Hand-over note after the visit to a state-owned fuel retailer

The retailer wants drivers to stay in the car. It needs a robot arm that hangs from the pay kiosk's soffit, opens the fuel flap, takes off the cap, fills with petrol and closes up again. It buys by public tender, 100 robots a year. The tender asks for catalogue wear parts, and for joint electronics that a station fitter can change with the arm still hanging.

**Site**
- Frame 2,100 mm above the ground, with four M12 bolts on a 120 mm circle. It may carry 60 kg.
- Fillers lie 0.8 to 1.0 m above the ground and up to 1.2 m out from the hanging centre. Cars stop within 200 mm either way along the lane.
- Petrol vapour, zone 1 under IEC 60079; hosed down, so IP65; up to 40 °C.
- The cabinet gives 48 V DC, 500 W on average, 24 V DC for the tool, and clean air regulated to any pressure up to 6 bar.

**Car**
- Filler pocket 130 mm across. Caps are up to 70 mm across, with the grip bar up to 35 mm behind the skin, and take 2 N m.
- The standard G3/4 nozzle with its 21 mm spout must go 150 mm in, measured from the skin.
- Push no harder than 80 N on flap and paint, or 200 N on the filler neck.
- Some drivers will leave with the nozzle in. The arm must survive that and the petrol must stop.

**Tool face**
- ISO 9409-1-50-4-M6, carrying 10 kg of tooling, so that the retailer's workshop can mount its test gear.

**Us**
- We are a machine builder with a turning and milling shop. There is no budget for hard tooling, and two fitters will build all the robots.
- Works cost should stay under €30,000 without the cabinet.

# The design

**What the forecourt asks**

The filler is far out, so the links are long, and the worst hold is the arm stretched level with its tool pointing outward. I budget 2.5 kg for the upper arm, 5 kg for the elbow joint, 2.5 kg for the forearm, 10 kg for the wrists and flange, and 10.2 kg for the tool. About the shoulder that is 2.5 × 0.26 + 5 × 0.525 + 2.5 × 0.75 + 10 × 1.05 + 10.2 × 1.33 = 29.2 kg m, or 286 N m. The second case is a car that pulls the spout sideways.

**Getting from the soffit to the filler**

1. *A six-axis arm, not a gantry.* A gantry's long slides are hard to seal against vapour. Turning joints close with round seals.

2. *Links of 525 and 450 mm.* The shoulder axis is 182 mm below the frame. The forearm runs 155 mm beside the upper arm, which leaves 59.5 mm between the two tubes, so the bare arm's elbow can turn 165° either way.

3. *Three joint sizes: 160, 128 and 98 mm housings.* One size throughout would simplify spares. But three large wrists would add about 16 kg at 0.98 m, some 150 N m on a shoulder that has nothing to spare. Six sizes would split already small batches. Three give 200, 100 and 300 joints a year.

| Joint | Hold, stretched | Motor × ratio × 75 % | Rated | Brake at output |
|---|---|---|---|---|
| J2 | 286 N m | 3.1 × 121 × 0.75 = 281 N m | 281 N m | 484 N m |
| J3 | 139 N m | 1.55 × 121 × 0.75 = 141 N m | 140 N m | 242 N m |
| J4 | about 45 N m | 0.9 × 101 × 0.75 = 68 N m | 64 N m (gear) | 101 N m |

J1 repeats J2's drive; J5 and J6 repeat J4's. Each joint has a frameless motor, a strain-wave gear, a crossed-roller bearing that takes the tipping load, and a spring brake.

**Keeping vapour and heat apart**

4. *Purged, not flameproof.* Flameproof joints need heavy walls and long flame gaps at every turning seam. Instead, clean air runs through the camera box, the cap motor's can, the tool flange and the hollow arm, and leaves at a relief valve in the base. A pressure switch and a flow contact there release the power. Walls can then be 4.5 to 5 mm. The arm's O-rings are 2 mm cord squeezed 25 %.

5. *One drive board under each joint's cap.* Four screws open the cap, and the board comes out with the arm hanging. The sealed joint traps heat, so a heat sink bridges the encoder and stands on the motor cover. On the large board its 15 × 33 mm pad, 1.5 mm thick at 5 W/mK, adds 0.6 K/W.

**Links without hard tooling**

6. *Sand castings where the shape flares or bends.* Upper arm, elbow bend and joint housings are A356: eight castings from six patterns. Die casting would need tooling that 100 robots cannot repay. Turning the upper arm from solid would cut away most of a 155 mm billet. The forearm is straight, so it is turned from 6061 tube and needs no pattern. The upper arm's 110 mm tube with a 5 mm wall sees 286,000 / 41,400 = 7 MPa, and 11 MPa at J2's peak, against about 80 MPa yield as cast, so strength does not set its size.

**Three jobs on one tool**

7. *Everything stays on the flange.* A tool changer would open and close electrical and air contacts in vapour at every fill. Flap cup, cap screwer and nozzle therefore point the same way, side by side. With the rest drawn in, the fingertips lead the flap cup by 46 mm, the stay pin by 50 mm and the spout by 52 mm, so with the tool square to the skin they alone enter the pocket, with their centring cup.

8. *Air for the strokes.* Electric slides would each need another protected motor, and air pressure limits the push by itself. At 2 bar the 20 mm flap and stay cylinders give 63 N. The 32 mm nozzle cylinder would give 161 N, and a spout that misses the filler would press the paint with it, which takes only 80 N. So the nozzle runs out at 0.7 bar, with 0.07 × 804 = 56 N, and draws in at 2 bar. For the outward stroke alone, a valve in the cabinet puts the 2 bar line on a second, relieving regulator, and the controller waits until the line has fallen to 0.7 bar.

9. *A 250 mm nozzle stroke.* The spout starts 60 mm behind the centring cup's rim and must go 150 mm past it, which asks for 210 mm. The 250 mm stroke gives 190 mm of entry with the tool square to the skin, before the held cap is counted. The slide runs on a 12 mm miniature rail.

10. *The cap spindle sits 45 mm beside its motor.* Two equal gears join them, which leaves the spindle's rear end free for the gripper's rotary air union. The spindle turns with 3.8 N m. Two 24 mm wide fingers pressed with 220 N hold 2 × 220 × 0.012 = 5.3 N m.

**When the car drives off**

11. *A pin gives first.* A 3 mm acetal pin, 75 mm from the nozzle's pivot, shears at about 390 N. That is 390 × 75 / 393 = 74 N at the spout's tip and 64 N m on J5. With the spout 190 mm in and the pull at the skin, it is 390 × 75 / 203 = 144 N and 97 N m. The nozzle swings aside. If the pull goes on, the break-off spout parts at its groove. I estimate 84 N m on J5 by then, and its brake holds 101 N m. Before any of this, 40 N on the force sensor releases the trigger, stops the pump and draws the nozzle back.

**Lines**

12. *Power and bus inside, working air outside.* The large joints' cable way is 21 mm and the conduit for air and camera is 28.5 mm, so the conduit runs outside, slides in a clip at the elbow and pays out from a retractor. The price is travel: with conduit and hose on, each joint works within 60° of the filling pose.

**Making**
- Housings, upper arm, bend: sand cast; seats and ports turned. Every port is round and square to its axis for that reason.
- Base, tool flange, caps, motor cases, cable tubes: turned from bar.
- Motor shafts: 42CrMo4, hardened and ground.
- Tool frame: a head milled from a 6061 block, and flat 6061 plates, laser-cut or milled, joined by screws.
- Centring cup, nozzle clamp, hood: machined acetal, which needs no mould at this volume.
- Bought: strain-wave gears, motors, bearings, brakes, encoders, cylinders, valves, rail, gripper, force sensor, camera and nozzle.

**Assembly and service**
1. Build each motor on the bench and slide it into its housing from the output end.
2. Fit encoder, heat sink and board from the cap's end.
3. Join the links on pinned spigots with radial screws, threading the cores through.
4. Plug in, close the caps and test for pressure loss.
5. Build the tool on the flange. The air union goes in before the gear cover, and the swing plate with its pin before the hanger.

Two fitters can work in parallel, one on joints and one on tools. Whether their hours suffice for 100 robots a year is not shown; the first build must be timed.

**Check against the brief**
- Filler window: met by the spout, which reaches about 1.4 m out. Missed by about 40 mm by the cap fingers at the lowest, farthest corner, with the car 200 mm off along the lane. There, with the tool 38° down, the wrist is √(973² − 576²) = 784 mm out and the fingertips 405 mm further, 1.19 m in all, while the cap's bar lies up to 1.23 m out. From 0.9 m up they reach it. A spacer above the ceiling plate must lower the shoulder until the tool works square to the skin everywhere; its height and new 60° limits have to be worked out.
- Four M12 on 120 mm: met by the ceiling plate's four threads; the spacer must repeat them.
- 60 kg: to be weighed with the spacer and the stops. Without them I estimate 52.5 kg, which leaves 7.5 kg for both.
- ISO 9409-1-50-4-M6: met, with four M6 on 50 mm and a 31.5 mm pilot.
- 10 kg on the ISO face: missed by 2 % at full level stretch, where J2 holds 286 N m against 281 N m rated, though far under its 459 N m peak. Inside the 60° limits I estimate at most 281 N m, which is all of the rated torque, so it is not shown until the parts are weighed; the spacer's new limits need this sum again. There is no margin for a heavier tool, nor on J3, with 139 of its 140 N m used. The wrists must lose about 0.6 kg, or J2 needs a stronger gear and motor. Wherever the arm stands still above 281 N m, the controller sets J2's brake, which holds 484 N m.
- Pocket and cap: met with the tool square to the skin. The 86 mm cup enters the 130 mm pocket, its 78 mm bore clears a 70 mm cap, the fingers reach 46 mm, and 3.8 N m exceeds 2 N m. Missed with the tool 38° down against an upright skin, where the stay pin comes about level with the fingertips and meets the skin before they reach a bar 35 mm in; the spacer must end this tilt.
- Spout 150 mm in: 190 mm with the tool square to the skin, but met only if the held cap stands at most 40 mm past the cup's rim, to be measured on the retailer's caps. Missed with the tool 38° down against an upright skin, where the centring cup's rim touches once the spout is about 95 mm in. Here too the spacer must help.
- Closing cap and flap again: not shown; the moves must be worked out and tried on cars.
- Push: met by calculation on the flap, with 63 N, and on the neck, with 56 N plus about 18 N of nozzle weight, 74 N in all. Not shown on paint that a stray spout meets: that is only 6 N under the paint's 80 N, so the push must be measured with the real nozzle and regulator. Whether it seats the spout is to be tested. The arm's own push depends on the force sensor and is to be tested.
- Drive-off: to be tested, with the petrol's stop; the strengths of the shear pin and of the spout's groove decide it. The pin's 97 N m comes too near the 101 N m of J5's brake, so a weaker pin must be worked out first.
- Zone 1: to be certified.
- IP65: designed in for arm, motor can and camera box, to be tested. Missed at the cap screwer's gears, which are only covered. The gears' housing must be sealed against the hose all round, at both shafts too.
- 40 °C: to be tested with the arm holding still, the hardest case for the boards.
- 500 W average: to be measured. J2 at rated torque and 80°/s takes 281 × 1.4 / 0.75 = 525 W at the motor's shaft for moments, with the winding's losses on top.
- Electronics changed while hanging: met, as four screws free the cap and three the board.
- Catalogue wear parts: met for bearings, O-rings, shaft seals, strain-wave gears, suction cup and shear pin. Missed for the cap gears, the gripper's fingers, the centring cup, the trigger's pusher, the camera lid's gasket and the rubber bands, which are our own spares. Catalogue gears of module 1.5 with 30 teeth must replace ours, and as they are wider, their housing must become deeper. With a 15 mm face against our 8 mm, the steel pair also gains 2 × 1,590 mm² × 7 mm, or 0.17 kg, and the housing's aluminium walls gain 2,700 mm² × 7 mm, or 0.05 kg. Together that is about 3 N m on J2, which has no margin, so the tool must lose as much elsewhere first. Will the retailer accept the rest as numbered spares?
- €30,000: not costed; the parts must be priced before release. Sand castings, three shared joint sizes, the tube forearm and flat tool plates serve it.
- J6 turns only 110° each way, because the nozzle cylinder reaches back beside the wrist. Travel is limited by software alone. A runaway joint could hit someone or tear the petrol hose, so J1 to J3 need fixed stops that halt the loaded arm from full speed. The spacer, the stops, the weaker shear pin, the lighter wrists or stronger J2, the catalogue gears and their sealed housing are not in the model below yet, and each of them holds up its release.

design.py (build123d, millimetres) builds the pieces and their assembly, and ends with product, the parts list, where each made piece names the folder of its shop programs. Its other words: bodies: what moves as one, the first standing still; joins: how the copies of a body hold; joints: a tree, each at 0 in the pose drawn; couples: gears, screws, belts and cables; followers: pushed along until they touch; cables: drawn only; order: each copy with the way it comes from, and how far; show: about six seconds of the product at work; stands: false if it is held, hung or bolted down; mounted: what a wall, door or bench holds; yearly: how many are made in a year; spec: the ratings, loads, sizes and flows of such a product; drives: what moves each axis; tools: tool points with their payload. Part 1 of 5:

FILE: design.py
"""Ceiling-hung refuelling robot: a pressurised six-axis arm with a flap opener, a cap screwer and a nozzle carrier."""

import math
from dataclasses import dataclass, replace
from functools import cache, cached_property

from build123d import *


X, Y, Z = Vector(1, 0, 0), Vector(0, 1, 0), Vector(0, 0, 1)
LOW = (Align.CENTER, Align.CENTER, Align.MIN)

# ---------------------------------------------------------------- arm sizes
SOFFIT = 1321.1  # mounting face above the end of the whip hose; in the station it is 2,100 above the ground
UPPER_ARM, FOREARM = 525, 450  # between the axes
UPPER_DROP, FORE_RISE, WRIST_DROP, TOOL_YAW = 50.5, 16.5, 52, 10  # the working pose, degrees
PLATE_D, PLATE_T, PLATE_PCD = 210, 15, 120  # ceiling plate
BASE_D, BASE_H, BASE_RIM, BASE_ROOM, BASE_PCD = 200, 56, 8, 124, 180
BASE_POCKET, BASE_FOOT, BASE_DOWEL_R = 20, 12, 88  # bolt pockets, metal under the bolt heads, dowels
BASE_DOWEL_D, BASE_DOWEL_DEPTH, BASE_DOWEL_SLOT = 8, 11, 2  # one dowel stands in a hole, the other in a slot that is so much longer than wide
SOCKET_TURN, SOCKET_R, SOCKET_W, SOCKET_Z, SOCKET_PITCH = -65, 77, 52, 35, 28  # the flat for the supply socket, which takes all four of its screws
OUTLET_W, OUTLET_Y = 64, 14  # the flat behind it, for the purge's relief valve and pressure switch
UPPER_D, UPPER_WALL, UPPER_FLARE, UPPER_COLLAR = 110, 5, 36, 14
FORE_D, FORE_COLLAR, FORE_TAPER = 81, 28, 12
BEND_RISE, BEND_RUN, BEND_WALL = 68, 80, 5  # elbow bend: from the J3 seam to the forearm's axis, and on to its seam
CONDUIT_D = 28.5  # the white bundle of air lines and cables, in a conduit NW 23
WRAP_PITCH, WRAP_EDGE = 28, 2  # its spiral wrap, drawn by its edge and only where the conduit lies still on a link
CLIP_BORE, CLIP_W, CLIP_T, CLIP_ARM = 33, 15, 1.5, 28  # its clip under the elbow, in which it slides
TAG_W, TAG_H, TAG_T, TAG_Z = 25, 34, 0.5, -79  # rating plate on J1, opposite its port
FLANGE_D, FLANGE_BODY, FLANGE_L, FLANGE_ROOM = 90, 37, 44, 29  # tool flange
ISO_D, ISO_PCD, ISO_PILOT, ISO_PILOT_L = 63, 50, 31.5, 6  # ISO 9409-1-50-4-M6
EDGE_BREAK = 0.4  # chamfer on the cut edges of plates that are too large for the tumbler

# the same in every joint
SEAM_GAP, FIT, BOND, PRESS = 1, 0.04, 0.05, 0.01  # gap at a turning seam; play of a pilot and of a bonded seat; interference of a bearing, on one ring only
CORD, GROOVE_W, GROOVE_H, STRETCH = 2, 2.7, 1.5, 1  # O-rings, squeezed 25 %; their bore is so much under the groove's floor
PORT_PLAY, CAP_PLAY = 0.1, 0.2  # of a link's spigot in its port, and of a cap
SEAL_STEP, SEAL_LEAD = 1, 2  # an O-ring passes the screw holes free, then a cone leads it into a narrower bore
PIN_D, PIN_Z, PIN_PROUD, PIN_PLAY = 4, 3, 3, 0.03  # the pin that clocks each spigot in a notch of its port
GLIDE_Z, GLIDE_W, GLIDE_H = -4.5, 4, 3  # rotary seal in the output flange
CAP_RIM, CAP_CROWN, CAP_SKIRT, CAP_SPIGOT, CAP_WALL = 15, 3, 3, 13, 5
CAP_SCREW_Z, CAP_STEP_Z, CAP_RING_Z, PRY_W, PRY_H = 4.4, 6.3, 8.6, 8, 1.5  # and two notches for a screwdriver's blade
CAST_STOCK = 2.5
BEARING_W, TAIL_W, LIP_W, LIP_H = 7, 4, 5, 5  # shaft bearings, cable tube bearing, lip seal
FLOAT, SPRING_ROOM = 0.02, 1.2  # the rear shaft bearing is clamped on both rings; the front one slides in its seat against a wave spring
SPRING_FREE, SPRING_LOAD = 1.8, 50  # that spring's free height, and its force in its room, N
KEY_L = 10
CASE_FRONT, LEAD_ROOM, LEAD_NOTCH, COVER_T, COVER_SPIGOT, EAR_T = 8, 5, 10, 7, 3, 3
READER_GAP, BOARD_T, BOARD_GAP, BOARD_NOTCH = 8, 2, 10, 6
RING_GAP, READ_HEAD, RING_HUB, RING_PITCH = 2, 1, 5, 0.75  # encoder rings: from the reader's board, its heads' height, their screwed hubs
BRAKE_TURN, STUD_TURN, LEAD_TURN = 90, 30, 240  # degrees from the port: brake screws, standoffs, motor leads
SINK_PLAY, SINK_POST, SINK_STEP, SINK_RELIEF, SINK_R = 1, 9.5, 8, 9, 4.5  # heat sink: clear of brake and output ring; its post; its screws' seat under the board; room for the brake's ear; inside corners
SINK_SEAT, SINK_FIT, SINK_LEAD = 1, 0.3, 0.5  # its foot's recess in the motor cover: depth, play, lead-in
PAD_T, PAD_GAP = 2, 1.5  # the gap pad between heat sink and board, squeezed 25 %
TERMINAL_T, TERMINAL_REACH, TERMINAL_H = 0.8, 5.5, 8  # upright ring terminals of the earth core, two under one screw

PITCH = {3: 0.5, 4: 0.7, 5: 0.8, 6: 1, 8: 1.25, 10: 1.5, 12: 1.75}
CLEAR = {3: 3.4, 4: 4.5, 5: 5.5, 6: 6.6, 8: 9, 10: 11}
HEAD = {3: 5.5, 4: 7, 5: 8.5, 6: 10, 10: 16}
COUNTERBORE = {3: 6, 4: 8, 5: 10, 6: 11}
HEX_KEY = {3: 2.5, 4: 3, 5: 4, 6: 5, 10: 8}
G18, G18_PITCH, G34, G34_PITCH = 9.73, 0.907, 26.44, 1.814  # G1/8 and G3/4 pipe threads


# ---------------------------------------------------------------- shared features
def polar(r, turn, z=0):
    return Vector(r * math.cos(math.radians(turn)), r * math.sin(math.radians(turn)), z)


def frame(origin, z_dir, x_dir=None):
    return Location(Plane(origin, x_dir=x_dir, z_dir=z_dir))


def section(*corners, on=Plane.XZ):
    """A sketch through corners (u, v); a third number chamfers that corner or, if negative, rounds it."""
    with BuildSketch(on) as sketch:
        with BuildLine():
            Polyline(*[corner[:2] for corner in corners], close=True)
        make_face()
        for u, v, size in (corner for corner in corners if len(corner) == 3):
            vertex = sketch.vertices().sort_by_distance((u, v, 0))[0]
            chamfer(vertex, size) if size > 0 else fillet(vertex, -size)
    return sketch.sketch


def annulus(bore, outside, z0, z1, edge=0.3):
    return section((bore / 2, z0, edge), (outside / 2, z0, edge), (outside / 2, z1, edge), (bore / 2, z1, edge))


def groove(r, z0, z1, depth=GROOVE_H):
    """The four corners of a groove in an outside diameter, met from z0 to z1."""
    return (r, z0), (r - depth, z0), (r - depth, z1), (r, z1)


@dataclass(frozen=True)
class Drilling:
    """A drilled hole: its mouth, its way, and the depth of its full diameter."""
    at: Vector
    along: Vector
    d: float
    depth: float
    through: bool = False
    tap: float = 0
    pitch: float = 0
    thread: float = 0  # length of the thread
    sink: float = 0  # countersink's diameter
    bore: tuple = ()  # counterbore's diameter and depth
    reamed: bool = False
    flat: bool = False  # a recess with a flat floor

    def reversed(self):
        return replace(self, at=self.at + self.along * self.depth, along=-self.along)


def tapped(at, along, m, length, through=False, pitch=None):
    pitch = pitch or PITCH[m]
    core = round((m - pitch) * 20) / 20
    return Drilling(Vector(at), Vector(along), core, length if through else length + 3 * pitch, through, m, pitch, length)


def bores(holes):
    """The room that these holes take, threads at their major diameter."""
    cutters = []
    for hole in holes:
        r, end = hole.d / 2, hole.depth + hole.through
        mouth = (hole.tap or hole.d) / 2
        if hole.bore:
            side = [(hole.bore[0] / 2, -0.5), (hole.bore[0] / 2, hole.bore[1]), (mouth, hole.bore[1])]
        elif hole.sink:
            side = [(hole.sink / 2 + 0.5, -0.5), (mouth, hole.sink / 2 - mouth)]
        else:
            side = [(mouth, -0.5)]
        if hole.through or hole.flat:
            side += [(mouth, end), (0, end)]
        else:
            side += [(mouth, hole.thread), (r, hole.thread)] * bool(hole.tap) + [(r, end), (0, end + 0.6 * r)]
        outline = Wire.make_polygon([(u, 0, v) for u, v in [(0, -0.5), *side]])
        cutters.append(frame(hole.at, hole.along) * Solid.revolve(Face(outline), 360, Axis.Z))
    return cutters


@dataclass(frozen=True, eq=False)
class Screws:
    """A set of like screws. spots: (mouth, way) of each; grip: from the mouth to the tapped piece; recess: how deep the head sits, negative on a washer.
    Every screw and fitting goes in with locking sealant, which also closes the threads that pass a sealed wall."""
    norm: str
    m: int
    length: float
    spots: list
    grip: float
    recess: float = 0

    @property
    def places(self):
        return [frame(at + way * self.recess, -way) for at, way in self.spots]

    def clear(self, depth=None, start=0):
        """Clearance holes, in the piece that begins at start."""
        sunk, seat = self.norm == "ISO10642" and not start, self.norm != "ISO10642" and self.recess > 0 and not start
        return [Drilling(at + way * start, way, CLEAR[self.m], depth or self.grip - start, True, sink=sunk * (2.24 * self.m + 2 * self.recess),
                         bore=(COUNTERBORE[self.m], self.recess) if seat else ()) for at, way in self.spots]

    def tapped(self, through=0):
        engaged = self.length + self.recess - self.grip + 2 * PITCH[self.m]
        return [tapped(at + way * self.grip, way, self.m, through or math.ceil(engaged), bool(through)) for at, way in self.spots]


@dataclass(frozen=True, eq=False)
class Notch:
    """A slot milled into a rim: the frame of its middle, with +z into the metal and +x across the rim."""
    place: Location
    length: float  # between the centres of its ends
    width: float
    depth: float

    @property
    def outline(self):
        with BuildSketch(Plane(self.place)) as slot:
            SlotCenterToCenter(self.length, self.width)
        return slot.sketch


def cut_notches(notches):
    return [Solid.extrude(notch.outline.face(), Plane(notch.place).z_dir * notch.depth) for notch in notches]


def circle_of(pcd, count, z, way, turn=0, centre=Vector()):
    return [(centre + polar(pcd / 2, turn + k * 360 / count, z), way) for k in range(count)]


def star_of(d, count, z, centre=Vector()):
    """Spots on a diameter that point at the axis, half a step off +x."""
    return [(centre + polar(d / 2, (k + 0.5) * 360 / count, z), -polar(1, (k + 0.5) * 360 / count)) for k in range(count)]


def moved(place, holes):
    turn = Location((0, 0, 0), place.orientation)
    return [replace(hole, at=(place * Pos(hole.at)).position, along=(turn * Pos(hole.along)).position) for hole in holes]


# ---------------------------------------------------------------- the three joint sizes
@dataclass(frozen=True)
class Size:
    """One size of joint. z = 0 is the seam at the output, and the drive lies toward -z. All inner sizes."""
    name: str
    barrel: float  # housing: outside, at the seam, wall, blend into the port
    nose: float
    wall: float
    blend: float
    reach: float  # port: from the axis to its face, outside, band's seat and width, band's outside
    port: float
    seat: float
    seat_w: float
    band: float
    spigot: float  # spigot that enters a port: outside, length, bore
    spigot_l: float
    spigot_bore: float
    radial: tuple  # its screws: thread, length, count, place
    web: float  # output flange's thickness
    gear: float  # hat-type strain wave gear: outside, screws' thread, circle and length
    gear_m: int
    gear_pcd: float
    gear_l: float
    spline: float  # circular spline: outside, width, screw circle and length
    spline_w: float
    spline_pcd: float
    spline_l: float
    race: float  # crossed roller bearing: roller circle, width
    race_w: float
    flex: float  # flexspline: outside, brim's thickness; wave generator's width
    brim: float
    cam_w: float
    case: float  # motor case: outside, flange's thickness, screws' thread and circle
    case_t: float
    case_m: int
    case_pcd: float
    ledge_t: float
    stator: float  # motor: outside, bore, stack, end windings, rotor's bore
    stator_bore: float
    stack: float
    winding: float
    rotor_bore: float
    journal: float  # motor shaft: at its bearings, at the lip seal, bore; key's width
    land: float
    shaft_bore: float
    key: float
    waves: int  # wave spring: its waves, its strip's thickness
    strip: float
    tube: float  # cable tube at its ends; its bearing's outside
    tail: float
    brake: float  # brake: outside, length
    brake_l: float
    stud_pcd: float  # standoffs; drive board's diameter and bore; one core of the motor's lead
    board: float
    board_bore: float
    core: float
    lead_way: float  # how far the cover's notch for that lead opens inside the case's bore
    sink_foot: float  # heat sink: width of its foot, and of what overhangs the brake's ear
    sink_over: float

    z_step = property(lambda s: s.radial[3] + CLEAR[s.radial[0]] / 2 + 0.25)  # in a port, just past its screw holes
    ring_z = property(lambda s: s.z_step + SEAL_LEAD + 0.5)
    seal = property(lambda s: s.spigot - 2 * SEAL_STEP)
    z_spline = property(lambda s: -s.web)
    z_race = property(lambda s: s.z_spline - s.spline_w)
    z_outer = property(lambda s: s.z_race - 1)
    z_brim = property(lambda s: s.z_outer - s.race_w)
    z_case = property(lambda s: s.z_brim - s.brim)
    z_ledge = property(lambda s: s.z_case - s.case_t)
    z_room = property(lambda s: s.z_ledge - s.ledge_t)
    z_cam = property(lambda s: s.z_spline - 1 - s.cam_w)
    z_stack = property(lambda s: s.z_case - CASE_FRONT - 1.5 - s.winding)
    z_coil = property(lambda s: s.z_stack - s.stack - s.winding)
    z_cover = property(lambda s: s.z_coil - LEAD_ROOM - COVER_SPIGOT / 3)
    z_brake = property(lambda s: s.z_cover - COVER_T)
    z_spring = property(lambda s: s.z_spline + BEARING_W + SPRING_ROOM)  # the floor of the front bearing's seat
    z_tail = property(lambda s: s.z_reader + RING_GAP)  # the motor shaft's rear end
    z_reader = property(lambda s: s.z_brake - s.brake_l - READER_GAP)
    z_board = property(lambda s: s.z_reader - BOARD_T - BOARD_GAP)
    z_tube = property(lambda s: s.z_board + 2)  # the cable tube's end
    z_keys = property(lambda s: (s.z_cam + s.cam_w / 2, s.z_brake - 7))  # wave generator's key, brake's key
    bearing = property(lambda s: s.journal + 12)
    tube_bore = property(lambda s: s.tube - (4 if s.tube > 20 else 3))
    cam_seat = property(lambda s: s.journal + 2)
    brake_seat = property(lambda s: s.journal - 1)
    ledge_bore = property(lambda s: s.case + 3)
    cap_spigot = property(lambda s: s.barrel - 2 * CAP_SKIRT)
    cap_seal = property(lambda s: s.cap_spigot - 2 * SEAL_STEP)
    sink_w = property(lambda s: s.sink_foot + s.sink_over)
    sink_post = property(lambda s: s.brake / 2 + SINK_PLAY)  # from the axis to the heat sink's post, and to the two ends of its land
    z_foot = property(lambda s: s.z_brake + SINK_SEAT)
    sink_land = property(lambda s: (s.tube / 2 + 4, s.sink_post - SINK_STEP + PAD_GAP))

    @cached_property
    def gear_screws(s):
        return Screws("ISO4762", s.gear_m, s.gear_l, circle_of(s.gear_pcd, 12, s.z_outer, -Z, 15), s.z_outer - s.z_ledge)

    @cached_property
    def output_screws(s):
        return Screws("ISO4762", s.gear_m, s.spline_l, circle_of(s.spline_pcd, 12, 0, -Z, 15), -s.z_race, s.gear_m + 0.5)

    @cached_property
    def port_screws(s):
        m, length, count, z = s.radial
        return Screws("ISO10642", m, length, star_of(s.seat, count, z), (s.seat - s.spigot) / 2, 0.3)

    @cached_property
    def brake_screws(s):
        return Screws("ISO4762", s.case_m, 4 * s.case_m + 4, circle_of(s.case_pcd, 3, s.z_brake - EAR_T, Z, BRAKE_TURN), EAR_T + COVER_T)

    @cached_property
    def sink_screws(s):
        seat = s.z_board + SINK_STEP
        grip = s.z_foot - seat
        return Screws("ISO4762", 3, round(grip + 5), [(Vector(-s.sink_post - SINK_POST / 2, side * (s.sink_foot / 2 - 3.5), seat), Z) for side in (-1, 1)], grip)

    @cached_property
    def board_screws(s):
        return Screws("ISO4762", 3, 6, circle_of(s.stud_pcd, 3, s.z_board - BOARD_T, Z, STUD_TURN)[1:], BOARD_T)

    @cached_property
    def earth_screws(s):
        """The board's first screw. Its brass standoffs bond the earth core to the motor, and so to the housing."""
        return Screws("ISO4762", 3, 8, circle_of(s.stud_pcd, 1, s.z_board - BOARD_T, Z, STUD_TURN), BOARD_T, -2 * TERMINAL_T)

    @cached_property
    def cap_screws(s):
        """In the cap's own frame."""
        return Screws("ISO10642", 3, 8, star_of(s.barrel, 4, CAP_SCREW_Z), CAP_SKIRT, 0.1)


LARGE = Size("Large", barrel=160, nose=155, wall=5, blend=4, reach=99, port=150, seat=148, seat_w=15, band=155,
             spigot=134, spigot_l=18, spigot_bore=116, radial=(5, 16, 8, 8), web=13,
             gear=142, gear_m=5, gear_pcd=132, gear_l=45, spline=110, spline_w=14, spline_pcd=100, spline_l=30, race=117, race_w=24, flex=82, brim=4, cam_w=16,
             case=116, case_t=8, case_m=4, case_pcd=108, ledge_t=12, stator=100, stator_bore=75, stack=20, winding=6, rotor_bore=50,
             journal=40, land=45, shaft_bore=28, key=4, waves=5, strip=0.5, tube=25, tail=32, brake=74, brake_l=22, stud_pcd=83, board=96, board_bore=18, core=3, lead_way=6, sink_foot=24, sink_over=9)
MEDIUM = Size("Medium", barrel=128, nose=123, wall=5, blend=4, reach=81, port=118, seat=116, seat_w=12, band=123,
              spigot=104, spigot_l=16, spigot_bore=88, radial=(4, 12, 8, 6.5), web=12,
              gear=110, gear_m=4, gear_pcd=102, gear_l=35, spline=85, spline_w=10, spline_pcd=77, spline_l=25, race=90, race_w=19, flex=64, brim=3, cam_w=13,
              case=90, case_t=6, case_m=3, case_pcd=83, ledge_t=10, stator=76, stator_bore=55, stack=18, winding=5, rotor_bore=40,
              journal=30, land=35, shaft_bore=20, key=3, waves=5, strip=0.4, tube=17, tail=23, brake=70, brake_l=17, stud_pcd=83, board=96, board_bore=18, core=2.5, lead_way=4, sink_foot=22, sink_over=7)
SMALL = Size("Small", barrel=98, nose=96, wall=4.5, blend=3, reach=64, port=90, seat=88, seat_w=12, band=92,
             spigot=79, spigot_l=16, spigot_bore=69, radial=(4, 10, 8, 6.5), web=12,
             gear=90, gear_m=3, gear_pcd=84, gear_l=30, spline=70, spline_w=8, spline_pcd=62, spline_l=20, race=73, race_w=16, flex=51, brim=3, cam_w=12,
             case=74, case_t=5, case_m=3, case_pcd=67, ledge_t=9, stator=60, stator_bore=43, stack=18, winding=4.5, rotor_bore=33,
             journal=25, land=30, shaft_bore=18, key=3, waves=4, strip=0.5, tube=15, tail=21, brake=56, brake_l=17, stud_pcd=67, board=77, board_bore=15, core=2, lead_way=4, sink_foot=14, sink_over=6)


@dataclass(frozen=True)
class Tee:
    """A T-housing: its port looks along +x, front behind the seam and rear before the cap."""
    name: str
    size: Size
    front: float
    rear: float

    length = property(lambda t: t.front + t.rear)
    port_frame = property(lambda t: frame((t.size.reach, 0, -t.front), -X, Z))  # +z leads into the port
    cap_frame = property(lambda t: frame((0, 0, -t.length), -Z, X))


SHOULDER_TEE = Tee("Shoulder housing", LARGE, 111, 80)
ELBOW_TEE = Tee("Elbow housing", MEDIUM, 87, 64)
WRIST_TEE = Tee("Wrist housing", SMALL, 86, 60)
HAND_TEE = Tee("Hand housing", SMALL, 72, 74)
UPPER_L = UPPER_ARM - LARGE.reach - MEDIUM.reach  # between the seams
FORE_L = FOREARM - BEND_RUN - SMALL.reach
BEND_PORT = frame((BEND_RUN, 0, BEND_RISE), -X, Z)
FORE_END = Location((0, 0, FORE_L), (0, 0, 180))

BASE_SCREWS = Screws("ISO4762", 10, 25, circle_of(BASE_PCD, 4, BASE_H - BASE_FOOT, Z, 45), BASE_FOOT)
BASE_DOWELS = circle_of(2 * BASE_DOWEL_R, 2, BASE_H, Z, 90)
SOCKET_SCREWS = Screws("ISO4762", 3, 10, [(Vector(SOCKET_R + 4, a * SOCKET_PITCH / 2, SOCKET_Z + b * SOCKET_PITCH / 2), -X) for a in (-1, 1) for b in (-1, 1)], 4)
BASE_EARTH_AT = Vector(22, -12, BASE_H - BASE_RIM)  # in the base's floor
BASE_EARTH_SCREW = Screws("ISO4762", 3, 8, [(BASE_EARTH_AT, Z)], 0, -2 * TERMINAL_T)
CLIP_Z = MEDIUM.z_ledge - MEDIUM.ledge_t / 2
CLIP_SCREW = Screws("ISO4762", 5, 10, [(Vector(0, -MEDIUM.barrel / 2 - 2 * CLIP_T, CLIP_Z), Y)], 2 * CLIP_T)
FLANGE_SCREWS = replace(SMALL.port_screws, spots=star_of(FLANGE_D, SMALL.radial[2], SMALL.radial[3]), grip=(FLANGE_D - SMALL.spigot) / 2)
ROOT_SCREWS = replace(SMALL.port_screws, spots=star_of(SMALL.seat, 2 * SMALL.radial[2], SMALL.radial[3]))  # the forearm's root carries J3's load, 400 N a screw
FLANGE_PORT_Z, PURGE_TURN, SIGNAL_TURN = 22.5, -30, 0  # purge inlet and tool socket


# ---------------------------------------------------------------- housings and links
def stepped_spigot(d, play, z_step, z_ring, length, z=0, way=1):
    """From the root at z to the tip: pilot, step, O-ring groove and lead-in."""
    r = (d - play) / 2
    corners = ((r, 0), (r, z_step), (r - SEAL_STEP, z_step + SEAL_STEP), *groove(r - SEAL_STEP, z_ring, z_ring + GROOVE_W, GROOVE_H - play / 2), (r - SEAL_STEP, length, 0.8))
    return [(u, z + way * v, *more) for u, v, *more in corners]


def stepped_socket(d, z_step, length):
    """From the floor to the mouth: sealing bore, cone, and the pilot bore that has the screw holes."""
    r = d / 2
    return (r - SEAL_STEP, length + 0.5), (r - SEAL_STEP, z_step + SEAL_LEAD), (r, z_step), (r, 0, 0.5)


def spigot_corners(s, z=0, way=1):
    """A spigot's outline from its root at z to the mouth of its bore."""
    return *stepped_spigot(s.spigot, PORT_PLAY, s.z_step, s.ring_z, s.spigot_l, z, way), (s.spigot_bore / 2, z + way * s.spigot_l, 0.5)


def socket_corners(s):
    return stepped_socket(s.spigot, s.z_step, s.spigot_l)


def spigot_holes(s, screws=None):
    wall = (s.spigot - s.spigot_bore) / 2
    return (screws or s.port_screws).tapped(through=wall) + [Drilling(Vector(s.spigot / 2, 0, PIN_Z), -X, PIN_D, wall, True, reamed=True)]


def pin_notch(s, port=Location()):
    """It also shows the joint's zero, where it lines up with the mark on the housing's nose."""
    return Notch(port * Pos((s.spigot + s.seat) / 4, 0, 0), (s.seat - s.spigot) / 2 + 2, PIN_D + PIN_PLAY, PIN_Z + PIN_D / 2 + 0.5)


def port_stock(s):
    """What the lathe takes from a port: its face, the socket and the band's seat. +z leads in."""
    with BuildPart() as stock:
        revolve(section((0, -10), (s.port / 2 + 5, -10), (s.port / 2 + 5, s.seat_w), (s.seat / 2, s.seat_w), (s.seat / 2, 0, 0.3),
                        *socket_corners(s)[::-1], (0, s.spigot_l + 0.5)), Axis.Z)
    return stock.part


@cache
def housing_skin(tee):
    """The housing's outside as cast, 6 longer at each opening."""
    s, end = tee.size, -tee.length - CAP_SPIGOT - 6
    with BuildPart() as skin:
        revolve(section((0, 6), (s.nose / 2, 6), (s.nose / 2, -4), (s.barrel / 2, -14), (s.barrel / 2, end), (0, end), on=Plane((0, 0, 0), -X, Y)), Axis.Z)
        with BuildSketch(Plane((0, 0, -tee.front), Z, X)):
            Circle(s.port / 2)
        extrude(amount=s.reach + 6)
        fillet(skin.edges().filter_by(GeomType.BSPLINE), s.blend)
    return skin.part


@cache
def housing_room(tee, prints=30):
    """The room that the core leaves, running on through the three openings."""
    s = tee.size
    room, end = s.barrel / 2 - s.wall, -tee.length - CAP_SPIGOT - prints
    mouth, neck, back = s.gear / 2 - CAST_STOCK, s.ledge_bore / 2 - CAST_STOCK, s.cap_spigot / 2 - CAP_WALL
    floor = s.reach - s.spigot_l
    with BuildPart() as core:
        revolve(section((0, 0), (0, s.port / 2 - s.wall), (floor - 8, s.port / 2 - s.wall), (floor - 2, s.seal / 2 - CAST_STOCK),
                        (s.reach + prints, s.seal / 2 - CAST_STOCK), (s.reach + prints, 0), on=Plane.XY.offset(-tee.front)), Axis((0, 0, -tee.front), X))
        with Locations((0, 0, s.z_room)):  # the drum round the gear stays whole
            Cylinder(s.barrel / 2, tee.front, align=LOW, mode=Mode.SUBTRACT)
        revolve(section((0, prints), (mouth, prints), (mouth, s.z_ledge + CAST_STOCK, -2), (neck, s.z_ledge + CAST_STOCK), (neck, s.z_room), (room, s.z_room, -3),
                        (room, -tee.length + 8), (back, -tee.length + 2), (back, end), (0, end), on=Plane((0, 0, 0), -X, Y)), Axis.Z)
    return core.part


def case_dowel(s, z, d, depth, through=False):
    """It clocks the motor in its housing."""
    return Drilling(Vector(s.gear_pcd / 2, 0, z), -Z, d, depth, through, reamed=True)


def housing_holes(tee):
    s = tee.size
    zero_mark = Drilling(Vector(-s.nose / 2, 0, -2.5), X, 2, 0.5)
    return (s.gear_screws.tapped(through=s.ledge_t + 1) + moved(tee.port_frame, s.port_screws.clear()) + [case_dowel(s, s.z_ledge, 3 + PIN_PLAY, 5), zero_mark]
            + moved(tee.cap_frame, s.cap_screws.tapped(through=CAP_WALL)) + CLIP_SCREW.tapped() * (tee == ELBOW_TEE))


@cache
def make_housing(tee):
    s, out, back = tee.size, tee.size.barrel / 2 + 5, -tee.length
    with BuildPart() as housing:
        add(housing_skin(tee))
        add(housing_room(tee), mode=Mode.SUBTRACT)
        revolve(section((0, 10), (out, 10), (out, -SEAM_GAP), (s.gear / 2, -SEAM_GAP, 0.8), (s.gear / 2, s.z_ledge), (s.ledge_bore / 2, s.z_ledge, 0.5),
                        (s.ledge_bore / 2, s.z_room - 1), (0, s.z_room - 1)), Axis.Z, mode=Mode.SUBTRACT)  # gear bore and ledge
        revolve(section((out, back), *stepped_spigot(s.cap_spigot, CAP_PLAY, CAP_STEP_Z, CAP_RING_Z, CAP_SPIGOT, back, -1),
                        (0, back - CAP_SPIGOT), (0, back - 30), (out, back - 30)), Axis.Z, mode=Mode.SUBTRACT)  # the cap's spigot
        add(tee.port_frame * port_stock(s), mode=Mode.SUBTRACT)
        add(bores(housing_holes(tee)) + cut_notches([pin_notch(s, tee.port_frame)]), mode=Mode.SUBTRACT)
    return housing.part


def pry_notches(s):
    return [Notch(Pos(side * (s.barrel - CAP_SKIRT) / 2, 0, 0), CAP_SKIRT + 1, PRY_W, PRY_H) for side in (-1, 1)]


@cache
def make_cap(s):
    r, top = s.barrel / 2, CAP_RIM + CAP_CROWN
    with BuildPart() as cap:
        revolve(section(*stepped_socket(s.cap_spigot, CAP_STEP_Z, CAP_SPIGOT), (r, 0, 0.3), (r, CAP_RIM, -2.5), (0.62 * r, top, -60), (0, top), (0, CAP_SPIGOT + 0.5)), Axis.Z)
        add(bores(s.cap_screws.clear()) + cut_notches(pry_notches(s)), mode=Mode.SUBTRACT)
    return cap.part


@cache
def make_band(s):
    """Rubber band over a port's screws; its bore is drawn as cut, 2 % under its seat."""
    with BuildPart() as band:
        with BuildSketch(Plane.XY.offset(0.2)):
            Circle(s.band / 2)
            Circle(math.floor(0.98 * s.seat) / 2, mode=Mode.SUBTRACT)
        extrude(amount=s.seat_w - 0.4)
    return band.part


def plate_holes():
    return (BASE_SCREWS.tapped(through=PLATE_T) + [tapped(at, way, 12, PLATE_T, True) for at, way in circle_of(PLATE_PCD, 4, BASE_H, Z)]
            + [Drilling(at, way, BASE_DOWEL_D, PLATE_T, True, reamed=True) for at, way in BASE_DOWELS])


@cache
def make_ceiling_plate():
    with BuildPart() as plate:
        with BuildSketch(Plane.XY.offset(BASE_H)):
            Circle(PLATE_D / 2)
        extrude(amount=PLATE_T)
        add(bores(plate_holes()), mode=Mode.SUBTRACT)
        chamfer(plate.edges().filter_by(GeomType.CIRCLE), EDGE_BREAK)
    return plate.part


def base_notches():
    """Four bolt pockets, and the flats for the socket and the purge's outlet: each a sketch and the height at which it ends."""
    with BuildSketch() as pockets:
        with PolarLocations(BASE_PCD / 2 + BASE_POCKET / 2, 4, 45):
            SlotCenterToCenter(BASE_POCKET, BASE_POCKET)
    with BuildSketch() as flats:
        for side, width in ((1, SOCKET_W), (-1, OUTLET_W)):
            with Locations((side * (SOCKET_R + 25), 0)):
                RectangleRounded(50, width, 8.5)
    return (pockets.sketch, BASE_H - BASE_FOOT), (flats.sketch, BASE_H)


VALVE_HOLE, SWITCH_HOLE = (tapped((-SOCKET_R, y, SOCKET_Z), X, 12, SOCKET_R - BASE_ROOM / 2 + 3, True, 1.5) for y in (-OUTLET_Y, OUTLET_Y))


def base_dowel_hole():
    """The first dowel places the base."""
    at, way = BASE_DOWELS[0]
    return Drilling(at, -way, BASE_DOWEL_D + PIN_PLAY, BASE_DOWEL_DEPTH, sink=BASE_DOWEL_D + 1, reamed=True)


def base_dowel_slot():
    """It points at the first dowel, so the second only clocks the base."""
    at, way = BASE_DOWELS[1]
    return Notch(frame(at, -way, BASE_DOWELS[0][0] - at), BASE_DOWEL_SLOT, BASE_DOWEL_D + PIN_PLAY, BASE_DOWEL_DEPTH)


def base_holes():
    return (LARGE.port_screws.clear() + BASE_SCREWS.clear() + SOCKET_SCREWS.tapped()
            + [Drilling(Vector(SOCKET_R, 0, SOCKET_Z), -X, 22, SOCKET_R - BASE_ROOM / 2 + 1, True), VALVE_HOLE, SWITCH_HOLE] + BASE_EARTH_SCREW.tapped(through=BASE_RIM))


@cache
def make_base():
    s, floor = LARGE, BASE_H - BASE_RIM
    with BuildPart() as base:
        revolve(section(*socket_corners(s), (s.seat / 2, 0, 0.3), (s.seat / 2, s.seat_w), (s.band / 2, s.seat_w), (s.band / 2, s.seat_w + 3, -8), (BASE_D / 2, floor, -8),
                        (BASE_D / 2, BASE_H, 0.5), (0, BASE_H), (0, floor), (BASE_ROOM / 2, floor), (BASE_ROOM / 2, s.spigot_l + 0.5)), Axis.Z)
        for outline, height in base_notches():
            extrude(outline, amount=height, dir=Z, mode=Mode.SUBTRACT)
        add(bores(base_holes() + [base_dowel_hole()]) + cut_notches([pin_notch(s), base_dowel_slot()]), mode=Mode.SUBTRACT)
    return base.part


def upper_skin():
    """The upper arm's outside between its seams, from the shoulder at z = 0."""
    r, collar = UPPER_D / 2, UPPER_L - UPPER_COLLAR
    return ((LARGE.band / 2, 0), (LARGE.band / 2, 6, -4), (r, UPPER_FLARE - 8, -30), (r, collar - 12, -20), (MEDIUM.band / 2, collar, -8), (MEDIUM.band / 2, UPPER_L))


def upper_room():
    """Its cored inside, from the shoulder to the elbow."""
    r = UPPER_D / 2 - UPPER_WALL
    return (LARGE.spigot_bore / 2, 12, -20), (r, UPPER_FLARE - 10, -30), (r, UPPER_L - 16, -10), (MEDIUM.spigot_bore / 2, UPPER_L - 6, -10)


def upper_holes():
    return moved(frame((0, 0, 0), -Z, X), spigot_holes(LARGE)) + moved(Pos(0, 0, UPPER_L), spigot_holes(MEDIUM))


@cache
def make_upper_arm():
    with BuildPart() as arm:
        revolve(section(*spigot_corners(LARGE, 0, -1)[::-1], *upper_skin(), *spigot_corners(MEDIUM, UPPER_L), *upper_room()[::-1]), Axis.Z)
        add(bores(upper_holes()), mode=Mode.SUBTRACT)
    return arm.part


def fore_holes():
    return moved(frame((0, 0, 0), -Z, X), spigot_holes(SMALL, ROOT_SCREWS)) + moved(FORE_END, spigot_holes(SMALL))


@cache
def make_forearm():
    collar, r = SMALL.band / 2, FORE_D / 2
    half = [(collar, 0, 0.5), (collar, FORE_COLLAR - 6, -10), (r, FORE_COLLAR + FORE_TAPER - 6, -10)]
    with BuildPart() as arm:
        revolve(section(*spigot_corners(SMALL, 0, -1)[::-1], *half, *[(u, FORE_L - v, size) for u, v, size in half[::-1]], *spigot_corners(SMALL, FORE_L)), Axis.Z)
        add(bores(fore_holes()), mode=Mode.SUBTRACT)
    return arm.part


@cache
def bend_body(hollow=False, past=6):
    """The elbow bend, or its room: circles on a quarter turn that narrow from the J3 port to the forearm's."""
    z0, x1 = MEDIUM.seat_w + 1, BEND_RUN - SMALL.seat_w - 1
    walls = ((MEDIUM.port - MEDIUM.seal) / 2 + CAST_STOCK, (SMALL.port - SMALL.seal) / 2 + CAST_STOCK)
    with BuildPart() as body:
        for turn in range(0, 91, 15):
            c, s, _ = polar(1, turn)
            inner = Vector(x1 - (x1 - MEDIUM.port / 2) * c, 0, z0 + (BEND_RISE - SMALL.port / 2 - z0) * s)
            outer = Vector(x1 - (x1 + MEDIUM.port / 2) * c, 0, z0 + (BEND_RISE + SMALL.port / 2 - z0) * s)
            wall = hollow * (BEND_WALL + (walls[0] - BEND_WALL) * c ** 6 + (walls[1] - BEND_WALL) * s ** 6)
            with BuildSketch(Plane((inner + outer) / 2, x_dir=inner - outer, z_dir=(inner - outer).cross(Y))):
                Circle((outer - inner).length / 2 - wall)
        loft()
        ends = body.faces().filter_by(GeomType.PLANE).sort_by(Axis.Z)
        extrude(ends[0], amount=z0 + past, dir=-Z)
        extrude(ends[-1], amount=BEND_RUN - x1 + past, dir=X)
    return body.part


def bend_holes():
    return MEDIUM.port_screws.clear() + moved(BEND_PORT, ROOT_SCREWS.clear())


@cache
def make_elbow_bend():
    with BuildPart() as bend:
        add(bend_body())
        add(bend_body(True, 30), mode=Mode.SUBTRACT)
        add([port_stock(MEDIUM), BEND_PORT * port_stock(SMALL)], mode=Mode.SUBTRACT)
        add(bores(bend_holes()) + cut_notches([pin_notch(MEDIUM), pin_notch(SMALL, BEND_PORT)]), mode=Mode.SUBTRACT)
    return bend.part


FLANGE_WALL = (FLANGE_D - SMALL.spigot_bore) / 2
PURGE_HOLE = tapped(polar(FLANGE_D / 2, PURGE_TURN, FLANGE_PORT_Z), -polar(1, PURGE_TURN), G18, FLANGE_WALL, True, G18_PITCH)
SIGNAL_HOLE = tapped(polar(FLANGE_D / 2, SIGNAL_TURN, FLANGE_PORT_Z), -polar(1, SIGNAL_TURN), 8, FLANGE_WALL, True, 1)


def flange_holes():
    return (FLANGE_SCREWS.clear() + [tapped(at, way, 6, 10) for at, way in circle_of(ISO_PCD, 4, FLANGE_L, -Z, 45)]
            + [Drilling(Vector(0, ISO_PCD / 2, FLANGE_L), -Z, 6, 8, reamed=True), PURGE_HOLE, SIGNAL_HOLE])


@cache
def make_tool_flange():
    s, r = SMALL, FLANGE_D / 2
    with BuildPart() as flange:
        revolve(section(*socket_corners(s), (r, 0, 0.3), *groove(r, FLANGE_BODY - 7, FLANGE_BODY - 5, 1), (r, FLANGE_BODY, 2), (ISO_D / 2, FLANGE_BODY), (ISO_D / 2, FLANGE_L, 0.5),
                        (ISO_PILOT / 2, FLANGE_L, 0.5), (ISO_PILOT / 2, FLANGE_L - ISO_PILOT_L), (0, FLANGE_L - ISO_PILOT_L), (0, FLANGE_ROOM - 1), (s.spigot_bore / 2, FLANGE_ROOM - 1),
                        (s.spigot_bore / 2, s.spigot_l + 0.5)), Axis.Z)
        add(bores(flange_holes()) + cut_notches([pin_notch(s)]), mode=Mode.SUBTRACT)
    return flange.part


# ---------------------------------------------------------------- made pieces inside a joint
def output_holes(s):
    return s.output_screws.clear(s.web) + spigot_holes(s)


@cache
def make_output_flange(s):
    rim, seat, skirt = s.gear / 2 - 0.2, (s.bearing + FLOAT) / 2, s.z_spline - 2
    with BuildPart() as flange:
        revolve(section((rim, skirt, 0.5), *groove(rim, GLIDE_Z - GLIDE_W, GLIDE_Z, GLIDE_H - 0.2), (rim, 0, 0.3), *spigot_corners(s), (s.spigot_bore / 2, 0),
                        (s.tube / 2, 0, 0.3), (s.tube / 2, s.z_spring), (seat, s.z_spring), (seat, s.z_spline, 0.5),
                        (s.spline / 2 + FIT / 2, s.z_spline), (s.spline / 2 + FIT / 2, skirt, 0.3)), Axis.Z)
        add(bores(output_holes(s)), mode=Mode.SUBTRACT)
    return flange.part


def case_holes(s):
    return s.gear_screws.clear(start=s.race_w + s.brim) + s.brake_screws.tapped() + [case_dowel(s, s.z_case, 3, s.case_t, True)]


@cache
def make_motor_case(s):
    rim, seat, front, lip = (s.gear - FIT) / 2, (s.stator + BOND) / 2, s.z_case - CASE_FRONT, s.land / 2 + LIP_H
    with BuildPart() as case:
        revolve(section((lip, s.z_case, 0.5), (rim, s.z_case, 0.3), (rim, s.z_ledge, 0.8), (s.case / 2, s.z_ledge), (s.case / 2, s.z_cover, 0.5), (seat, s.z_cover, 0.5),
                        (seat, s.z_stack), (seat - 1.5, s.z_stack), (seat - 1.5, front), (s.land / 2 + 1, front), (s.land / 2 + 1, s.z_case - LIP_W), (lip, s.z_case - LIP_W)), Axis.Z)
        add(bores(case_holes(s)), mode=Mode.SUBTRACT)
    return case.part


def cover_holes(s):
    through = COVER_T + COVER_SPIGOT * (s.stud_pcd < s.stator)
    return s.brake_screws.clear(start=EAR_T) + [tapped(at, way, 3, through, True) for at, way in circle_of(s.stud_pcd, 3, s.z_brake, Z, STUD_TURN)] + s.sink_screws.tapped(through - SINK_SEAT)


def lead_notch(s):
    """The motor's lead leaves along the axis, inside the case's diameter, so it passes the housing's ledge."""
    inner, outer = s.stator / 2 - s.lead_way + LEAD_NOTCH / 2, s.stator / 2 + 9  # the centres of its ends
    return Notch(frame(polar((inner + outer) / 2, LEAD_TURN, s.z_brake), Z, polar(1, LEAD_TURN)), outer - inner, LEAD_NOTCH, COVER_T + COVER_SPIGOT)


def sink_seat(s):
    """The recess for the heat sink's foot, longer than the foot for its round corners."""
    with BuildSketch(Plane.XY.offset(s.z_brake)) as seat:
        with Locations((-s.sink_post - SINK_POST / 2, 0)):
            RectangleRounded(SINK_POST + 3, s.sink_foot + SINK_FIT, 2)
    return seat.sketch


@cache
def make_motor_cover(s):
    top, seat, lip = s.z_cover + COVER_SPIGOT, (s.bearing + FLOAT) / 2, s.bearing / 2 - 1.5
    floor = s.z_brake + BEARING_W
    with BuildPart() as cover:
        revolve(section((lip, top, 0.3), (s.stator / 2, top, 0.5), (s.stator / 2, s.z_cover), (s.case / 2, s.z_cover, 0.3), (s.case / 2, s.z_brake, 0.5),
                        (seat, s.z_brake, 0.3), (seat, floor), (lip, floor)), Axis.Z)
        extrude(sink_seat(s), amount=SINK_SEAT, mode=Mode.SUBTRACT)
        add(bores(cover_holes(s)) + cut_notches([lead_notch(s)]), mode=Mode.SUBTRACT)
    return cover.part


def key_frame(shaft, key, z):
    """A key's underside: it lies along the shaft, 0.6 of its height deep, on the +x side."""
    return frame((shaft / 2 - 0.6 * key, 0, z), X, Z)


def key_frames(s):
    return [key_frame(d, s.key, z) for d, z in zip((s.cam_seat, s.brake_seat), s.z_keys)]


def keyway(key, bore):
    with BuildSketch() as way:
        Rectangle(bore / 2 + 0.4 * key + 0.2, key, align=(Align.MIN, Align.CENTER))
    return way.sketch


@cache
def make_motor_shaft(s, grinding_stock=0):
    r, front, back = (s.journal + PRESS) / 2 + grinding_stock, s.z_spline + BEARING_W, s.z_brake + BEARING_W
    rotor, collar, land, tail = (s.rotor_bore - BOND) / 2, s.z_stack + 1, s.land / 2 + grinding_stock, (s.brake_seat - FIT) / 2
    seat = (s.tail - PRESS) / 2 - grinding_stock
    with BuildPart() as shaft:
        revolve(section((s.shaft_bore / 2, front, 0.3), (r, front, 0.5), (r, s.z_spline), (s.cam_seat / 2 - 0.01, s.z_spline, 0.3), (s.cam_seat / 2 - 0.01, s.z_cam), (land, s.z_cam, 0.8),
                        (land, collar + 3), (rotor + 2, collar + 3, 0.3), (rotor + 2, collar), (rotor, collar), (rotor, collar - s.stack - 2, 0.5), (s.journal / 2 + 1.5, collar - s.stack - 2),
                        (s.journal / 2 + 1.5, back), (r, back), (r, s.z_brake + 0.3, 0.3), (tail, s.z_brake + 0.3), (tail, s.z_tail, 0.5),
                        (seat, s.z_tail, 0.2), (seat, s.z_tail + TAIL_W), (s.shaft_bore / 2, s.z_tail + TAIL_W)), Axis.Z)
        for place in key_frames(s):
            with BuildSketch(Plane(place)):
                SlotOverall(KEY_L, s.key)
            extrude(amount=s.key, mode=Mode.SUBTRACT)
    return shaft.part


@cache
def make_cable_tube(s):
    r, bore = s.tube / 2, s.tube_bore / 2
    step = s.z_tail + TAIL_W + 1  # clear of the bearing, which the motor shaft locates and in which the tube slides
    with BuildPart() as tube:
        revolve(section((bore, 3, 0.5), (r - BOND / 2, 3, 0.3), (r - BOND / 2, s.z_spring), (r + 0.5, s.z_spring), (r + 0.5, step), (r - FLOAT / 2, step),
                        (r - FLOAT / 2, s.z_tube, 0.5), (bore, s.z_tube, 0.3)), Axis.Z)
    return tube.part


@cache
def make_heat_sink(s, foot=True):
    """It leads the power stage's heat over the encoder and past the brake into the motor cover, on which it stands in thermal paste."""
    (tip, edge), post, back = s.sink_land, s.sink_post, s.sink_post + SINK_POST
    land, seat = s.z_board + PAD_GAP, s.z_board + SINK_STEP
    haunch, under = s.brake_seat / 2 + 9 + SINK_PLAY, s.z_reader - BOARD_T - RING_GAP - 2 - SINK_PLAY  # round the output ring's rim
    with BuildPart() as sink:
        extrude(section((-tip, land), (-edge, land), (-post, seat, -SINK_R), (-back, seat, 0.5), (-back, s.z_foot), (-post, s.z_foot), (-post, under + post - haunch, -SINK_R),
                        (-haunch, under, -SINK_R), (-tip, under, 0.5), on=Plane.XZ.offset(-s.sink_foot / 2)), amount=s.sink_w, dir=-Y)
        if foot:
            with Locations((-post, -s.sink_foot / 2, s.z_foot)):
                Box(SINK_POST, s.sink_over, SINK_RELIEF, align=Align.MAX, mode=Mode.SUBTRACT)
            chamfer(sink.faces().sort_by(Axis.Z)[-1].edges(), SINK_LEAD)
            add(bores(s.sink_screws.clear()), mode=Mode.SUBTRACT)
    return sink.part


def board_spots(s):
    """On the drive board: its screw holes and its three cable notches."""
    return [polar(s.stud_pcd / 2, -STUD_TURN + 120 * k) for k in range(3)], [polar(s.board / 2, 120 * k) for k in range(3)]


def board_sockets(s):
    """The middle of each keyed socket on the drive board, and of the two earth terminals' barrels."""
    r, earth, reach = s.board / 2 - 9.5, board_spots(s)[0][0], polar(TERMINAL_REACH, 90 - STUD_TURN)
    return {"port power": polar(r + 1, 58), "port signal": polar(r + 2, 30), "tube power": polar(r + 1, 298), "tube signal": polar(r + 2, 270),
            "motor": polar(r, 173), "brake": polar(r - 11, 218), "encoder": polar(r - 11, 262), "tube earth": earth + reach, "port earth": earth - reach}


@cache
def make_drive_board(s):
    holes, notches = board_spots(s)
    with BuildPart() as board:
        with BuildSketch():
            Circle(s.board / 2)
            Circle(s.board_bore / 2, mode=Mode.SUBTRACT)
            with Locations(*holes):
                Circle(1.6, mode=Mode.SUBTRACT)
            with Locations(*notches):
                Circle(BOARD_NOTCH, mode=Mode.SUBTRACT)
        extrude(amount=BOARD_T)
    return board.part


# ---------------------------------------------------------------- bought pieces inside a joint
def roller_track(s, r):
    """Three corners where the crossed rollers lie, at radius r."""
    z, size = s.z_outer - s.race_w / 2, s.race_w / 8
    return (r, z + size), (r + size, z), (r, z - size)


@cache
def make_roller_outer(s):
    r = s.race / 2 + 0.1
    with BuildPart() as ring:
        revolve(section((r, s.z_outer), *roller_track(s, r), (r, s.z_brim), (s.gear / 2 - 0.01, s.z_brim, 0.3), (s.gear / 2 - 0.01, s.z_outer, 0.3)), Axis.Z)
        add(bores(s.gear_screws.clear(s.race_w)), mode=Mode.SUBTRACT)
    return ring.part


@cache
def make_roller_inner(s):
    r = s.race / 2
    with BuildPart() as ring:
        revolve(section((r, s.z_race, 0.3), *roller_track(s, r), (r, s.z_brim + 1.5), (s.flex / 2 + 2, s.z_brim + 1.5), (s.flex / 2 + 2, s.z_race)), Axis.Z)
        add(bores(s.output_screws.tapped()), mode=Mode.SUBTRACT)
    return ring.part


@cache
def make_circular_spline(s):
    with BuildPart() as ring:
        revolve(annulus(s.flex + 0.3, s.spline, s.z_race, s.z_spline, 0.5), Axis.Z)  # its fine teeth are drawn smooth
        add(bores(s.output_screws.clear(start=s.web)), mode=Mode.SUBTRACT)
    return ring.part


@cache
def make_flexspline(s):
    r, top, wall = s.flex / 2, s.z_spline - 1, 0.8
    with BuildPart() as hat:
        revolve(section((r - wall, top), (r, top), (r, s.z_brim + 0.3, -1.2), (s.race / 2 - 1, s.z_brim + 0.3 - 0.5), (s.race / 2 + 1, s.z_brim), (s.gear / 2 - 0.01, s.z_brim),
                        (s.gear / 2 - 0.01, s.z_case, 0.3), (s.race / 2 + 1, s.z_case), (s.race / 2 - 1, s.z_brim - 1), (r - wall, s.z_brim + 0.3 - wall, -2)), Axis.Z)
        add(bores(s.gear_screws.clear(s.brim, s.race_w)), mode=Mode.SUBTRACT)
    return hat.part


@cache
def make_wave_generator(s):
    r, top, ball = s.flex / 2 - 0.9, s.z_spline - 1, s.flex / 14
    low, track = top - s.spline_w, r - ball / 2 - 1.2
    with BuildPart() as plug:
        revolve(section((s.cam_seat / 2, top), (track - ball / 2, top), (track - ball / 2, top - 2), (track + ball / 2, top - 2), (track + ball / 2, top), (r, top, 0.3), (r, low, 0.3),
                        (s.cam_seat / 2 + 4, low), (s.cam_seat / 2 + 4, s.z_cam), (s.cam_seat / 2, s.z_cam, 0.5)), Axis.Z)  # the elliptical cam and its flexible bearing are drawn round
        extrude(keyway(s.key, s.cam_seat), amount=s.z_cam, dir=Z, mode=Mode.SUBTRACT)
    return plug.part


def stator_slots(s):
    depth = (s.stator - s.stator_bore) / 2 - 5
    with BuildSketch(Plane.XY.offset(s.z_stack)) as slots:
        with PolarLocations(s.stator_bore / 2 + 2 + depth / 2, 12):
            Rectangle(depth, s.stator_bore / 8)
    return slots.sketch


@cache
def make_stator(s):
    with BuildPart() as stack:
        revolve(annulus(s.stator_bore, s.stator, s.z_stack - s.stack, s.z_stack), Axis.Z)
        extrude(stator_slots(s), amount=-s.stack, mode=Mode.SUBTRACT)
    return stack.part


@cache
def make_windings(s):
    with BuildPart() as windings:
        extrude(stator_slots(s), amount=-s.stack)
        for z in (s.z_stack, s.z_coil):
            revolve(annulus(s.stator_bore + 2, s.stator - 3.5, z, z + s.winding, 0.5), Axis.Z)
    return windings.part

@cache
def make_rotor(s):
    with BuildPart() as rotor:
        revolve(annulus(s.rotor_bore, s.stator_bore - 1.2, s.z_stack - s.stack - 1, s.z_stack + 1, 0.5), Axis.Z)
        with Locations((0, 0, s.z_stack - s.stack / 2)), PolarLocations(s.stator_bore / 2 - 0.6, 10):
            Box(4, 1, s.stack + 2, mode=Mode.SUBTRACT)  # between the magnets
    return rotor.part


@cache
def make_brake(s):
    """Friction plate with three ears, armature and coil body; springs press the armature onto the disc."""
    r, bore, z = s.brake / 2, s.journal / 2 + 4.5, s.z_brake
    with BuildPart() as brake:
        revolve(section((bore, z), (r, z), (r, z - 7.5), (r - 1, z - 7.5), (r - 1, z - 8), (r, z - 8), (r, z - s.brake_l, 0.5), (bore, z - s.brake_l),
                        (bore, z - EAR_T - 3), (r - 3, z - EAR_T - 3), (r - 3, z - EAR_T), (bore, z - EAR_T)), Axis.Z)
        with BuildSketch(Plane.XY.offset(z)):
            with PolarLocations((s.case_pcd / 2 + r - 1) / 2 - 2, 3, BRAKE_TURN):
                RectangleRounded(s.case_pcd / 2 - r + 12, 14, 3)
        extrude(amount=-EAR_T)
        add(bores(s.brake_screws.clear(EAR_T)), mode=Mode.SUBTRACT)
    return brake.part


@cache
def make_brake_disc(s):
    """Its hub is the spacer by which the motor's encoder ring clamps the rear bearing's inner ring."""
    hub, nose, z, end = s.journal / 2 + 4, s.journal / 2 + 1.5, s.z_brake, s.z_tail + RING_HUB
    with BuildPart() as disc:
        revolve(section((s.brake_seat / 2, z, 0.3), (nose, z), (nose, z - 1), (hub, z - 1), (hub, z - EAR_T - 0.05), (s.brake / 2 - 3.5, z - EAR_T - 0.05), (s.brake / 2 - 3.5, z - EAR_T - 2.95),
                        (hub, z - EAR_T - 2.95), (hub, z - 13), (nose + 1, z - 13), (nose + 1, end), (s.brake_seat / 2, end)), Axis.Z)
        extrude(keyway(s.key, s.brake_seat), amount=s.z_tail, dir=Z, mode=Mode.SUBTRACT)
    return disc.part


@cache
def make_key(width, length):
    with BuildPart() as key:
        with BuildSketch():
            SlotOverall(length, width)
        extrude(amount=width)
    return key.part


@cache
def make_motor_ring(s):
    r, z = s.brake_seat / 2, s.z_tail
    with BuildPart() as ring:
        revolve(section((r, z), (r + 9, z), (r + 9, z + 2), (r + 2.5, z + 2), (r + 2.5, z + RING_HUB), (r, z + RING_HUB, 0.3)), Axis.Z)
        with Locations((0, 0, z)), PolarLocations(r + 4, 2):
            Hole(1)  # for a pin spanner
    return ring.part


@cache
def make_output_ring(s):
    """It screws onto the cable tube until its lip meets the tube's end."""
    r, rim, z = s.tube / 2, s.brake_seat / 2 + 9, s.z_reader - BOARD_T - RING_GAP
    with BuildPart() as ring:
        revolve(section((r, z, 0.3), (rim, z), (rim, z - 2), (r + 2.5, z - 2), (r + 2.5, s.z_tube - 1), (s.tube_bore / 2, s.z_tube - 1, 0.5), (s.tube_bore / 2, s.z_tube), (r, s.z_tube)), Axis.Z)
        with Locations((0, 0, z)), PolarLocations(r + 5, 2):
            Hole(1)  # for a pin spanner
    return ring.part


@cache
def make_encoder_reader(s):
    """A three-armed board with a read head on each side."""
    track = s.brake_seat / 2 + 6
    with BuildPart() as reader:
        with BuildSketch(Plane.XY.offset(s.z_reader)):
            Circle(track + 7)
            with PolarLocations(s.stud_pcd / 2 - 6, 3, STUD_TURN):
                SlotCenterToCenter(12, 9)
            with PolarLocations(s.stud_pcd / 2, 3, STUD_TURN):
                Circle(1.6, mode=Mode.SUBTRACT)
            Circle(s.tube / 2 + 2, mode=Mode.SUBTRACT)
        extrude(amount=-BOARD_T)
        with Locations((-track, 0, s.z_reader - BOARD_T / 2)):
            Box(6, 10, BOARD_T + 2 * READ_HEAD)
    return reader.part


def pad_size(s):
    tip, edge = s.sink_land
    return edge - tip, s.sink_w, PAD_T


@cache
def make_gap_pad(s):
    """Drawn as cut."""
    with BuildPart() as pad:
        with Locations((-s.sink_land[0], s.sink_foot / 2, s.z_board + PAD_GAP)):
            Box(*pad_size(s), align=Align.MAX)
    return pad.part


@cache
def make_standoff(length):
    with BuildPart() as standoff:
        with BuildSketch():
            RegularPolygon(2.75, 6, major_radius=False)
        extrude(amount=length)
        with Locations((0, 0, -6)):
            Cylinder(1.5, 6, align=LOW)
        with Locations((0, 0, length)):
            Hole(1.5, 6)
    return standoff.part


@cache
def make_lip_seal(s):
    r, z = s.land / 2, s.z_case
    with BuildPart() as seal:
        revolve(section((r + 1.2, z - LIP_W), (r + LIP_H, z - LIP_W, 0.5), (r + LIP_H, z), (r + LIP_H - 1.3, z), (r + LIP_H - 1.3, z - LIP_W + 1.4), (r + 2, z - LIP_W + 1.4),
                        (r + 2, z - 0.4), (r + 1.2, z - 0.4), (r - 0.2, z - 1.4)), Axis.Z)  # the lip is drawn free
    return seal.part


@cache
def make_glide_ring(s):
    with BuildPart() as ring:
        revolve(annulus(s.gear - 2 * GLIDE_H, s.gear + 0.8, GLIDE_Z - GLIDE_W + 0.5, GLIDE_Z - 0.5, 0.6), Axis.Z)  # drawn free: the housing squeezes it 12 %
    return ring.part


@cache
def make_o_ring(bore, cord=CORD):
    with BuildPart() as ring:
        Torus((bore + cord) / 2, cord / 2)
    return ring.part
